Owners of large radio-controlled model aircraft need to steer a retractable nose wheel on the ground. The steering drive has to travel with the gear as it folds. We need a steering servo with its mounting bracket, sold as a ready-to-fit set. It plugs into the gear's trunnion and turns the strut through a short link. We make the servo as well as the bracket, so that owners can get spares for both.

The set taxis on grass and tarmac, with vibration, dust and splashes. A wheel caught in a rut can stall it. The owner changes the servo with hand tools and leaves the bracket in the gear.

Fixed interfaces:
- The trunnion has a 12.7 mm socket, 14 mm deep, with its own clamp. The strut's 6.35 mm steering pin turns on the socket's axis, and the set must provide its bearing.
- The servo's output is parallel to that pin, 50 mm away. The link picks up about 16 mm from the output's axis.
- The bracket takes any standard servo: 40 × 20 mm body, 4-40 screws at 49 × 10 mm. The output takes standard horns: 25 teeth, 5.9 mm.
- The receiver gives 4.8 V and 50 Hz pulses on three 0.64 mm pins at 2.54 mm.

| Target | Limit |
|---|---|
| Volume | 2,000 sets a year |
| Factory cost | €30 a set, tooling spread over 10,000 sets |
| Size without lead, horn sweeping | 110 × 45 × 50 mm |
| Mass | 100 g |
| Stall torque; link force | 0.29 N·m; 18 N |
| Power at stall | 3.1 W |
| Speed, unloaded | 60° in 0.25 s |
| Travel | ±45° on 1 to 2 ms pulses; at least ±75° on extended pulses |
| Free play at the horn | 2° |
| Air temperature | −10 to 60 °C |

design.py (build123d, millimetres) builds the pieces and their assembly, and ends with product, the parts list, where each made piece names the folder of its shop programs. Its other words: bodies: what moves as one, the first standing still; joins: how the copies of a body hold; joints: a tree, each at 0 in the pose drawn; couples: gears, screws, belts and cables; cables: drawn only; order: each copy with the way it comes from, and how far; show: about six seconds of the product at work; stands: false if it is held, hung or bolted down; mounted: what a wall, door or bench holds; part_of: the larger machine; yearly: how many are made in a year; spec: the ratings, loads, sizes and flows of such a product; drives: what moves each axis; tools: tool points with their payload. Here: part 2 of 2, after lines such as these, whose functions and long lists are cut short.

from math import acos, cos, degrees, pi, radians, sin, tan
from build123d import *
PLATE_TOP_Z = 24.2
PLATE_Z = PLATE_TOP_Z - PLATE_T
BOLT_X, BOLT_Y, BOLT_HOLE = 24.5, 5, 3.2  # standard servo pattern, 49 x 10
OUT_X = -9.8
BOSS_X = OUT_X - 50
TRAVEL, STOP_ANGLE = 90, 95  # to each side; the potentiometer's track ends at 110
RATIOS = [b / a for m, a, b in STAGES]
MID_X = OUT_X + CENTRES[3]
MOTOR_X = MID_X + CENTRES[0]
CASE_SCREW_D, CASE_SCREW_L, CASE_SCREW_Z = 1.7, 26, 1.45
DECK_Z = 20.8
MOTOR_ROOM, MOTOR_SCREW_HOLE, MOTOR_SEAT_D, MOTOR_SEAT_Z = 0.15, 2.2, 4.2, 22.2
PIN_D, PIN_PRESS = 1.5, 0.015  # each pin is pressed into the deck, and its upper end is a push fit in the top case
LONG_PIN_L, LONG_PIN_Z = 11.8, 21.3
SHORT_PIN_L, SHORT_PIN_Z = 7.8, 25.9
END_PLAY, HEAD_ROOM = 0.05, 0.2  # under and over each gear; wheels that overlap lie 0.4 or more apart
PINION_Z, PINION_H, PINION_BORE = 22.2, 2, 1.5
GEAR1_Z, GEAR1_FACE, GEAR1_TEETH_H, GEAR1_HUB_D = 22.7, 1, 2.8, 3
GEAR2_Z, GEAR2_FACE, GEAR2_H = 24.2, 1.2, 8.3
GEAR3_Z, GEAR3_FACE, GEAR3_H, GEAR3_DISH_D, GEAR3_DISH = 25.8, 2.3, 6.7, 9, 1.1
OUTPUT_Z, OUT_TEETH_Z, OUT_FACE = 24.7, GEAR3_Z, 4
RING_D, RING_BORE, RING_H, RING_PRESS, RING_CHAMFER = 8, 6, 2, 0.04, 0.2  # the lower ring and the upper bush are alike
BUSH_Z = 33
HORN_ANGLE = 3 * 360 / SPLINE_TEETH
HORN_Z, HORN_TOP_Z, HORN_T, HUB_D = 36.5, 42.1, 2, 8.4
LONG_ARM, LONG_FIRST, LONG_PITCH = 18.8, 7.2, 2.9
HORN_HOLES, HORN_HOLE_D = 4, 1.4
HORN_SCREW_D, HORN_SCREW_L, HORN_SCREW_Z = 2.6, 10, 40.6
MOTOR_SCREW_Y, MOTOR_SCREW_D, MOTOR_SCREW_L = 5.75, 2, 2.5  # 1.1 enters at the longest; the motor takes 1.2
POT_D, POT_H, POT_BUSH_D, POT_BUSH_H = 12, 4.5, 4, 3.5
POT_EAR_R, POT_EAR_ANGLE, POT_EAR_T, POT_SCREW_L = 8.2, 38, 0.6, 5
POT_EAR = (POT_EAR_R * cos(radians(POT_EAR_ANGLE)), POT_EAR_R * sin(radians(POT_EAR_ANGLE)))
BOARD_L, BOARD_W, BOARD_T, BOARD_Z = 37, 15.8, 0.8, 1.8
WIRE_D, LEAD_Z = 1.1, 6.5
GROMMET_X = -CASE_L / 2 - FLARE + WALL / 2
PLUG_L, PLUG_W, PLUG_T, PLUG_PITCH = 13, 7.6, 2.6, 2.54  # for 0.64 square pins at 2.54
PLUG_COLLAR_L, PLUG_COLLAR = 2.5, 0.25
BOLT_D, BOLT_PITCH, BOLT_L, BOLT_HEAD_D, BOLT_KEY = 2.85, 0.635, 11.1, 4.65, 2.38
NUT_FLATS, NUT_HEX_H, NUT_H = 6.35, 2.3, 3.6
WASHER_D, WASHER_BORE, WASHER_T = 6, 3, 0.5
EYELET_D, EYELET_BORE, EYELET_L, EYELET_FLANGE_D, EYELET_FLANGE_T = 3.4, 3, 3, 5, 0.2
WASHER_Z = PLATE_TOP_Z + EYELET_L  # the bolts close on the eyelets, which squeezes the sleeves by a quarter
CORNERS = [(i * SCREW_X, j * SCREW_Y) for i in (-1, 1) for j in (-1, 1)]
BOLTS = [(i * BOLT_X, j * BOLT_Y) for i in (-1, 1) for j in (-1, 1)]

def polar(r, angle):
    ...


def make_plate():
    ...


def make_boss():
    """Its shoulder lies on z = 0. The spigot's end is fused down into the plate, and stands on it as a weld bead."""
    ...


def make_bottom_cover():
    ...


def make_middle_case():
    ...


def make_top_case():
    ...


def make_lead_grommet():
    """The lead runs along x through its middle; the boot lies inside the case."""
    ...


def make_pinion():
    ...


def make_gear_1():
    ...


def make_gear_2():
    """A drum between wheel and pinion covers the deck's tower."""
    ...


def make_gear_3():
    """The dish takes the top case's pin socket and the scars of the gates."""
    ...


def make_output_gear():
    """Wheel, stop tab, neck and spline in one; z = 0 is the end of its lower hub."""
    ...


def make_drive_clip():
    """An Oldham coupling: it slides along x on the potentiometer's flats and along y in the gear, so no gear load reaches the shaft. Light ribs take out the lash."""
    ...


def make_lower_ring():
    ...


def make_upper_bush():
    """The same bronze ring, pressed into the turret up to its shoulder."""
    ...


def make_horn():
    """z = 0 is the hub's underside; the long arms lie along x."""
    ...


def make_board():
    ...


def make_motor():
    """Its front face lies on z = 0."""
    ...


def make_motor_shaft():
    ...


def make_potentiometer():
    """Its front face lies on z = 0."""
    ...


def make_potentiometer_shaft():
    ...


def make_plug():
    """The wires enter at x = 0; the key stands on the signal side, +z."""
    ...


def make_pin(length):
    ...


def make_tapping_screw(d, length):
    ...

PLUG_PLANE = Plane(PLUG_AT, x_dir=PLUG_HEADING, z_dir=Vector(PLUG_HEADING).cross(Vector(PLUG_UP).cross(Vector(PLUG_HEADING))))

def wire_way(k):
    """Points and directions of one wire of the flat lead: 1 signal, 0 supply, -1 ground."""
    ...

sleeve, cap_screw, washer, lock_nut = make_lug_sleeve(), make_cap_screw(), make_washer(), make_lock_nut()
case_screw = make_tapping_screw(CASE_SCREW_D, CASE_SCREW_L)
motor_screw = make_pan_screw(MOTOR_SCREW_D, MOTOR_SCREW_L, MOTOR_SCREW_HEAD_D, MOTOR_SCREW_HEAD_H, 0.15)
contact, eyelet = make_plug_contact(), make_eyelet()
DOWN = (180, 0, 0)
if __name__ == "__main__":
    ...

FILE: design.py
    assembly = Compound(children=[
        Location((0, 0, PLATE_Z)) * make_plate(),  # Plate-1
        Location((BOSS_X, 0, PLATE_Z)) * make_boss(),  # Boss-1
        Location((0, 0, 0)) * make_bottom_cover(),  # Bottom cover-1
        Location((0, 0, 0)) * make_middle_case(),  # Middle case-1
        Location((0, 0, 0)) * make_top_case(),  # Top case-1
        Location((-BOLT_X, 0, PLATE_TOP_Z), (0, 0, 180)) * sleeve,  # Lug sleeve-1
        Location((BOLT_X, 0, PLATE_TOP_Z)) * sleeve,  # Lug sleeve-2
        Location((GROMMET_X, 0, LEAD_Z)) * make_lead_grommet(),  # Lead grommet-1
        Location((0, 0, BOARD_Z)) * make_board(),  # Board-1
        Location((MOTOR_X, 0, DECK_Z)) * make_motor(),  # Motor-1
        Location((MOTOR_X, 0, DECK_Z)) * make_motor_shaft(),  # Motor shaft-1
        Location((MOTOR_X, 0, PINION_Z)) * make_pinion(),  # Pinion-1
        Location((MID_X, 0, LONG_PIN_Z)) * make_pin(LONG_PIN_L),  # Long pin-1
        Location((MOTOR_X, 0, SHORT_PIN_Z)) * make_pin(SHORT_PIN_L),  # Short pin-1
        Location((MID_X, 0, GEAR1_Z)) * make_gear_1(),  # Gear 1-1
        Location((MOTOR_X, 0, GEAR2_Z)) * make_gear_2(),  # Gear 2-1
        Location((MID_X, 0, GEAR3_Z)) * make_gear_3(),  # Gear 3-1
        Location((OUT_X, 0, OUTPUT_Z)) * make_output_gear(),  # Output gear-1
        Location((OUT_X, 0, OUTPUT_Z)) * make_lower_ring(),  # Lower ring-1
        Location((OUT_X, 0, OUTPUT_Z + RING_H + END_PLAY)) * make_drive_clip(),  # Drive clip-1
        Location((OUT_X, 0, BUSH_Z)) * make_upper_bush(),  # Upper bush-1
        Location((OUT_X, 0, DECK_Z)) * make_potentiometer(),  # Potentiometer-1
        Location((OUT_X, 0, DECK_Z)) * make_potentiometer_shaft(),  # Potentiometer shaft-1
        Location((OUT_X + POT_EAR[0], POT_EAR[1], DECK_Z - POT_H), DOWN) * make_tapping_screw(CASE_SCREW_D, POT_SCREW_L),  # Potentiometer screw-1
        Location((OUT_X, 0, HORN_Z), (0, 0, HORN_ANGLE)) * make_horn(),  # Horn-1
        Location((OUT_X, 0, HORN_SCREW_Z)) * make_tapping_screw(HORN_SCREW_D, HORN_SCREW_L),  # Horn screw-1
        PLUG_PLANE.location * make_plug(),  # Plug-1
        *[PLUG_PLANE.location * Location((PLUG_COLLAR_L, 0, k * PLUG_PITCH)) * contact for k in (-1, 0, 1)],  # Plug contact
        *[Location((MOTOR_X, y, MOTOR_SEAT_Z)) * motor_screw for y in (-MOTOR_SCREW_Y, MOTOR_SCREW_Y)],  # Motor screw
        *[Location((x, y, CASE_SCREW_Z), DOWN) * case_screw for x, y in CORNERS],  # Case screw
        *[Location((x, y, PLATE_TOP_Z)) * eyelet for x, y in BOLTS],  # Eyelet
        *[Location((x, y, WASHER_Z)) * washer for x, y in BOLTS],  # Washer
        *[Location((x, y, WASHER_Z + WASHER_T)) * cap_screw for x, y in BOLTS],  # Cap screw
        *[Location((x, y, PLATE_Z), (180, 0, 30)) * lock_nut for x, y in BOLTS],  # Lock nut
    ])

MOTOR = "brushed DC can motor 17 x 18 (RF-020 size), 4.5 V, 12600 rpm, 1.6 mN m, 0.6 A, knurled shaft"
POTENTIOMETER = "servo potentiometer 12 mm, 5k linear, 220 deg, flatted shaft, long legs"
PLUG = "keyed servo plug, 3 crimped sockets at 2.54, 3 A"
UP, BELOW = [0, 0, 1], [0, 0, -1]
OUTER_HOLE = polar(LONG_FIRST + (HORN_HOLES - 1) * LONG_PITCH, HORN_ANGLE)
LINK_AT = [OUT_X + OUTER_HOLE[0], OUTER_HOLE[1], HORN_TOP_Z]


def copies(name, count):
    return [f"{name}-{k + 1}" for k in range(count)]


def made(folder, material, finish, **more):
    return {"folder": folder, "material": material, "finish": finish, **more}


product = {
    "name": "Nose-wheel steering servo on its bracket",
    "yearly": 2000,
    "pieces": {
        "Plate": made("plate", "mild steel S235", "#77777c paint"),
        "Boss": made("boss", "mild steel S235", "#77777c paint", set=True),
        "Bottom cover": made("bottom_cover", "PA6-GF30", "black plastic"),
        "Middle case": made("middle_case", "PA6-GF30", "black plastic"),
        "Top case": made("top_case", "PA6-GF30", "black plastic"),
        "Lug sleeve": made("lug_sleeve", "rubber NBR", "black rubber"),
        "Lead grommet": made("lead_grommet", "rubber NBR", "black rubber"),
        "Board": made("board", "FR4", "green plastic"),
        "Pinion": made("pinion", "brass C360", "brass"),
        "Gear 1": made("gear_1", "acetal (POM)", "white plastic"),
        "Gear 2": made("gear_2", "acetal (POM)", "white plastic"),
        "Gear 3": made("gear_3", "acetal (POM)", "white plastic"),
        "Output gear": made("output_gear", "acetal (POM)", "white plastic"),
        "Lower ring": made("lower_ring", "phosphor bronze", "bronze"),
        "Drive clip": made("drive_clip", "acetal (POM)", "white plastic"),
        "Upper bush": made("lower_ring", "phosphor bronze", "bronze"),
        "Horn": made("horn", "acetal (POM)", "black plastic"),
        "Motor": {"bought": MOTOR, "material": "steel", "finish": "zinc steel", "grams": 15.7,
                  "threads": [{"male": False, "d": MOTOR_SCREW_D, "pitch": 0.4, "from": [0, y, 0], "to": [0, y, -2]} for y in (-MOTOR_SCREW_Y, MOTOR_SCREW_Y)]},
        "Motor shaft": {"bought": MOTOR, "material": "steel", "finish": "steel", "grams": 0.3},
        "Potentiometer": {"bought": POTENTIOMETER, "material": "steel", "finish": "zinc steel", "grams": 2.4},
        "Potentiometer shaft": {"bought": POTENTIOMETER, "material": "brass", "finish": "brass", "grams": 0.6},
        "Plug": {"bought": PLUG, "material": "PA6", "finish": "black plastic", "grams": 0.25},
        "Plug contact": {"bought": PLUG, "material": "phosphor bronze", "finish": "brass", "grams": 0.08},
        "Long pin": {"bought": f"hardened needle roller DIN 5402 {PIN_D} x {LONG_PIN_L}", "material": "bearing steel 100Cr6", "finish": "steel", "grams": 0.16},
        "Short pin": {"bought": f"hardened needle roller DIN 5402 {PIN_D} x {SHORT_PIN_L}", "material": "bearing steel 100Cr6", "finish": "steel", "grams": 0.11},
        "Motor screw": {"bought": f"precision wafer-head screw M{MOTOR_SCREW_D} x {MOTOR_SCREW_L} (length +0 / -0.3), with locking patch", "material": "steel", "finish": "zinc steel", "grams": 0.11,
                        "threads": [{"male": True, "d": MOTOR_SCREW_D, "pitch": 0.4, "from": [0, 0, 0], "to": [0, 0, -MOTOR_SCREW_L]}]},
        "Potentiometer screw": {"bought": f"TAPPING {CASE_SCREW_D}x{POT_SCREW_L}"},
        "Case screw": {"bought": f"TAPPING {CASE_SCREW_D}x{CASE_SCREW_L}"},
        "Horn screw": {"bought": f"TAPPING {HORN_SCREW_D}x{HORN_SCREW_L}", "finish": "blackened steel"},
        "Cap screw": {"bought": "socket cap screw 4-40 UNC x 7/16 in", "material": "stainless steel 304", "finish": "stainless steel", "grams": 0.9,
                      "threads": [{"male": True, "d": BOLT_D, "pitch": BOLT_PITCH, "from": [0, 0, 0], "to": [0, 0, -BOLT_L]}]},
        "Eyelet": {"bought": f"servo mounting eyelet {EYELET_D} x {EYELET_L}", "material": "brass", "finish": "brass", "grams": 0.07},
        "Washer": {"bought": f"small flat washer No. 4, {WASHER_BORE} x {WASHER_D} x {WASHER_T}", "material": "stainless steel 304", "finish": "stainless steel", "grams": 0.08},
        "Lock nut": {"bought": "nylon-insert lock nut 4-40 UNC", "material": "steel", "finish": "zinc steel", "grams": 0.65,
                     "threads": [{"male": False, "d": BOLT_D, "pitch": BOLT_PITCH, "from": [0, 0, 0], "to": [0, 0, NUT_H]}]},
    },
    "bodies": {
        "frame": ["Plate-1"],
        "output": ["Output gear-1", "Lower ring-1", "Drive clip-1", "Potentiometer shaft-1", "Horn-1", "Horn screw-1"],
        "gear 3": ["Gear 3-1"],
        "gear 2": ["Gear 2-1"],
        "gear 1": ["Gear 1-1"],
        "rotor": ["Motor shaft-1", "Pinion-1"],
    },
    "joins": [
        ["Boss-1", "Plate-1", "weld"],  # TIG, all round on top; then dressed, reamed and painted
        ["Pinion-1", "Motor shaft-1", "press"],
        ["Lower ring-1", "Output gear-1", "press"],
        ["Upper bush-1", "Top case-1", "press"],
        ["Long pin-1", "Middle case-1", "press"],
        ["Short pin-1", "Middle case-1", "press"],
        ["Board-1", "Motor-1", "solder"],
        ["Board-1", "Potentiometer-1", "solder"],
    ],
    "joints": [
        {"name": "steer", "type": "hinge", "on": "frame", "moves": "output", "at": [OUT_X, 0, BUSH_Z], "axis": UP, "range": [-TRAVEL, TRAVEL]},  # the tab meets its stops at STOP_ANGLE
        {"name": "gear 3", "type": "hinge", "on": "frame", "moves": "gear 3", "at": [MID_X, 0, GEAR3_Z], "axis": UP},
        {"name": "gear 2", "type": "hinge", "on": "frame", "moves": "gear 2", "at": [MOTOR_X, 0, GEAR2_Z], "axis": UP},
        {"name": "gear 1", "type": "hinge", "on": "frame", "moves": "gear 1", "at": [MID_X, 0, GEAR1_Z], "axis": UP},
        {"name": "rotor", "type": "hinge", "on": "frame", "moves": "rotor", "at": [MOTOR_X, 0, DECK_Z], "axis": UP},
    ],
    "couples": [
        {"follows": "gear 3", "drive": "steer", "ratio": -RATIOS[3], "between": ["Gear 3-1", "Output gear-1"]},
        {"follows": "gear 2", "drive": "gear 3", "ratio": -RATIOS[2], "between": ["Gear 2-1", "Gear 3-1"]},
        {"follows": "gear 1", "drive": "gear 2", "ratio": -RATIOS[1], "between": ["Gear 1-1", "Gear 2-1"]},
        {"follows": "rotor", "drive": "gear 1", "ratio": -RATIOS[0], "between": ["Pinion-1", "Gear 1-1"]},
    ],
    # At 4.8 V, less the bridge's 0.1 ohm, the motor gives 13,400 rpm and 1.68 mN m; through 264 to 1 at 90% a greased stage, 305 deg/s and 0.29 N m.
    "drives": [{"joint": "steer", "by": ["Motor-1", "Motor shaft-1"], "rated": 0.1, "peak": 0.29, "speed": 305, "brake": False}],
    "tools": [{"on": "Horn-1", "at": LINK_AT, "payload_kg": 0.05}],
    # Supply: 4.8 V from the receiver, 10 mA idle and 0.65 A stalled, by the red and black wires to J1; from it U2 (MCP1703A) makes 3.3 V, 6 mA, for U1 and the potentiometer.
    # Command: pulses at 50 Hz, by the white wire to the controller U1 (ATtiny412); 1 to 2 ms steer through half of the range, 0.5 to 2.5 ms through all of it.
    # Motor: driven by the bridge of Q1 to Q4, whose gates resistors hold off until U1 drives them; its two tabs are soldered into the board.
    # Potentiometer: read by U1; its three legs are soldered into the board. Neutral and both ends are stored in U1 at the final test, and no pulse steers past them.
    # There is no brake, fan or stop button.
    "cables": [{"d": WIRE_D, "finish": finish, "through": wire_way(k)} for k, finish in ((1, "white plastic"), (0, "#b3202a plastic"), (-1, "black plastic"))],
    "order": [
        {"group": "motor", "steps": [
            {"put": ["Motor-1", "Motor shaft-1"]},
            {"put": ["Pinion-1"], "from": UP, "travel": 5},
        ]},
        {"group": "output", "steps": [
            {"put": ["Output gear-1"]},
            {"put": ["Drive clip-1"], "from": BELOW, "travel": 8},
            {"put": ["Lower ring-1"], "from": BELOW, "travel": 6},
        ]},
        {"group": "top", "steps": [
            {"put": ["Top case-1"]},
            {"put": ["Upper bush-1"], "from": BELOW, "travel": 15},  # pressed to its shoulder
        ]},
        {"group": "servo", "steps": [
            {"put": ["Middle case-1"]},
            {"put": ["Gear 1-1"], "path": [[0, 6, 0], [0, 0, 10]]},  # every tooth, bore and bearing gets silicone grease as it goes in
            {"put": ["Long pin-1", "Short pin-1"], "from": UP, "travel": 15},  # pressed; the long pin and the tower's roof keep gear 1 in when the case is turned over
            {"put": ["Potentiometer-1", "Potentiometer shaft-1"], "from": BELOW, "travel": 30},
            {"put": ["Potentiometer screw-1"], "from": BELOW, "travel": 25},
            {"put": ["@motor"], "from": BELOW, "travel": 25},  # the ribs hold it until its screws are in
            {"put": ["Lead grommet-1"], "from": BELOW, "travel": 10},
            {"put": ["Board-1"], "from": BELOW, "travel": 10},  # with the lead, which is threaded through the grommet and soldered in first
            {"put": copies("Motor screw", 2), "from": UP, "travel": 15},
            {"put": ["Gear 2-1"], "from": UP, "travel": 15},
            {"put": ["@output"], "from": UP, "travel": 15},
            {"put": ["Gear 3-1"], "from": UP, "travel": 18},
            {"put": ["@top"], "from": UP, "travel": 20},
            {"put": ["Bottom cover-1"], "from": BELOW, "travel": 10},
            {"put": copies("Case screw", 4), "from": BELOW, "travel": 30},
            {"put": ["Lug sleeve-1"], "from": [-1, 0, 0], "travel": 10},
            {"put": ["Lug sleeve-2"], "from": [1, 0, 0], "travel": 10},
            {"put": copies("Eyelet", 4), "from": BELOW, "travel": 8},
        ]},
        {"put": ["Plate-1"]},
        {"put": ["Boss-1"], "from": BELOW, "travel": 10},
        {"put": ["@servo"], "from": UP, "travel": 30},
        {"put": ["Plug-1", *copies("Plug contact", 3)], "from": [-1, 0, 0], "travel": 10},  # it comes crimped on the lead, and goes through the window ahead of the servo
        {"put": copies("Washer", 4), "from": UP, "travel": 20},
        {"put": copies("Cap screw", 4), "from": UP, "travel": 30},
        {"put": copies("Lock nut", 4), "from": BELOW, "travel": 25},
        {"put": ["Horn-1"], "from": UP, "travel": 8},
        {"put": ["Horn screw-1"], "from": UP, "travel": 12},
    ],
    "show": [
        {"move": {"steer": -45}, "seconds": 0.8},
        {"move": {"steer": 45}, "seconds": 1.2},
        {"move": {"steer": -TRAVEL}, "seconds": 1.4},
        {"move": {"steer": TRAVEL}, "seconds": 1.6},
        {"move": {"steer": 0}, "seconds": 1},
    ],
    "part_of": "retractable nose gear of a model aircraft",
    "spec": {
        "grams": 85,
        "volts": 4.8,
        "watts": 3.1,  # stalled
        "loads": [{"on": "Horn-1", "newtons": 18, "way": [*polar(1, HORN_ANGLE + 90), 0], "at": LINK_AT}, {"joint": "steer", "newton_metres": 0.29}],
    },
    "stands": False,
    "mounted": ["Boss-1"],
}
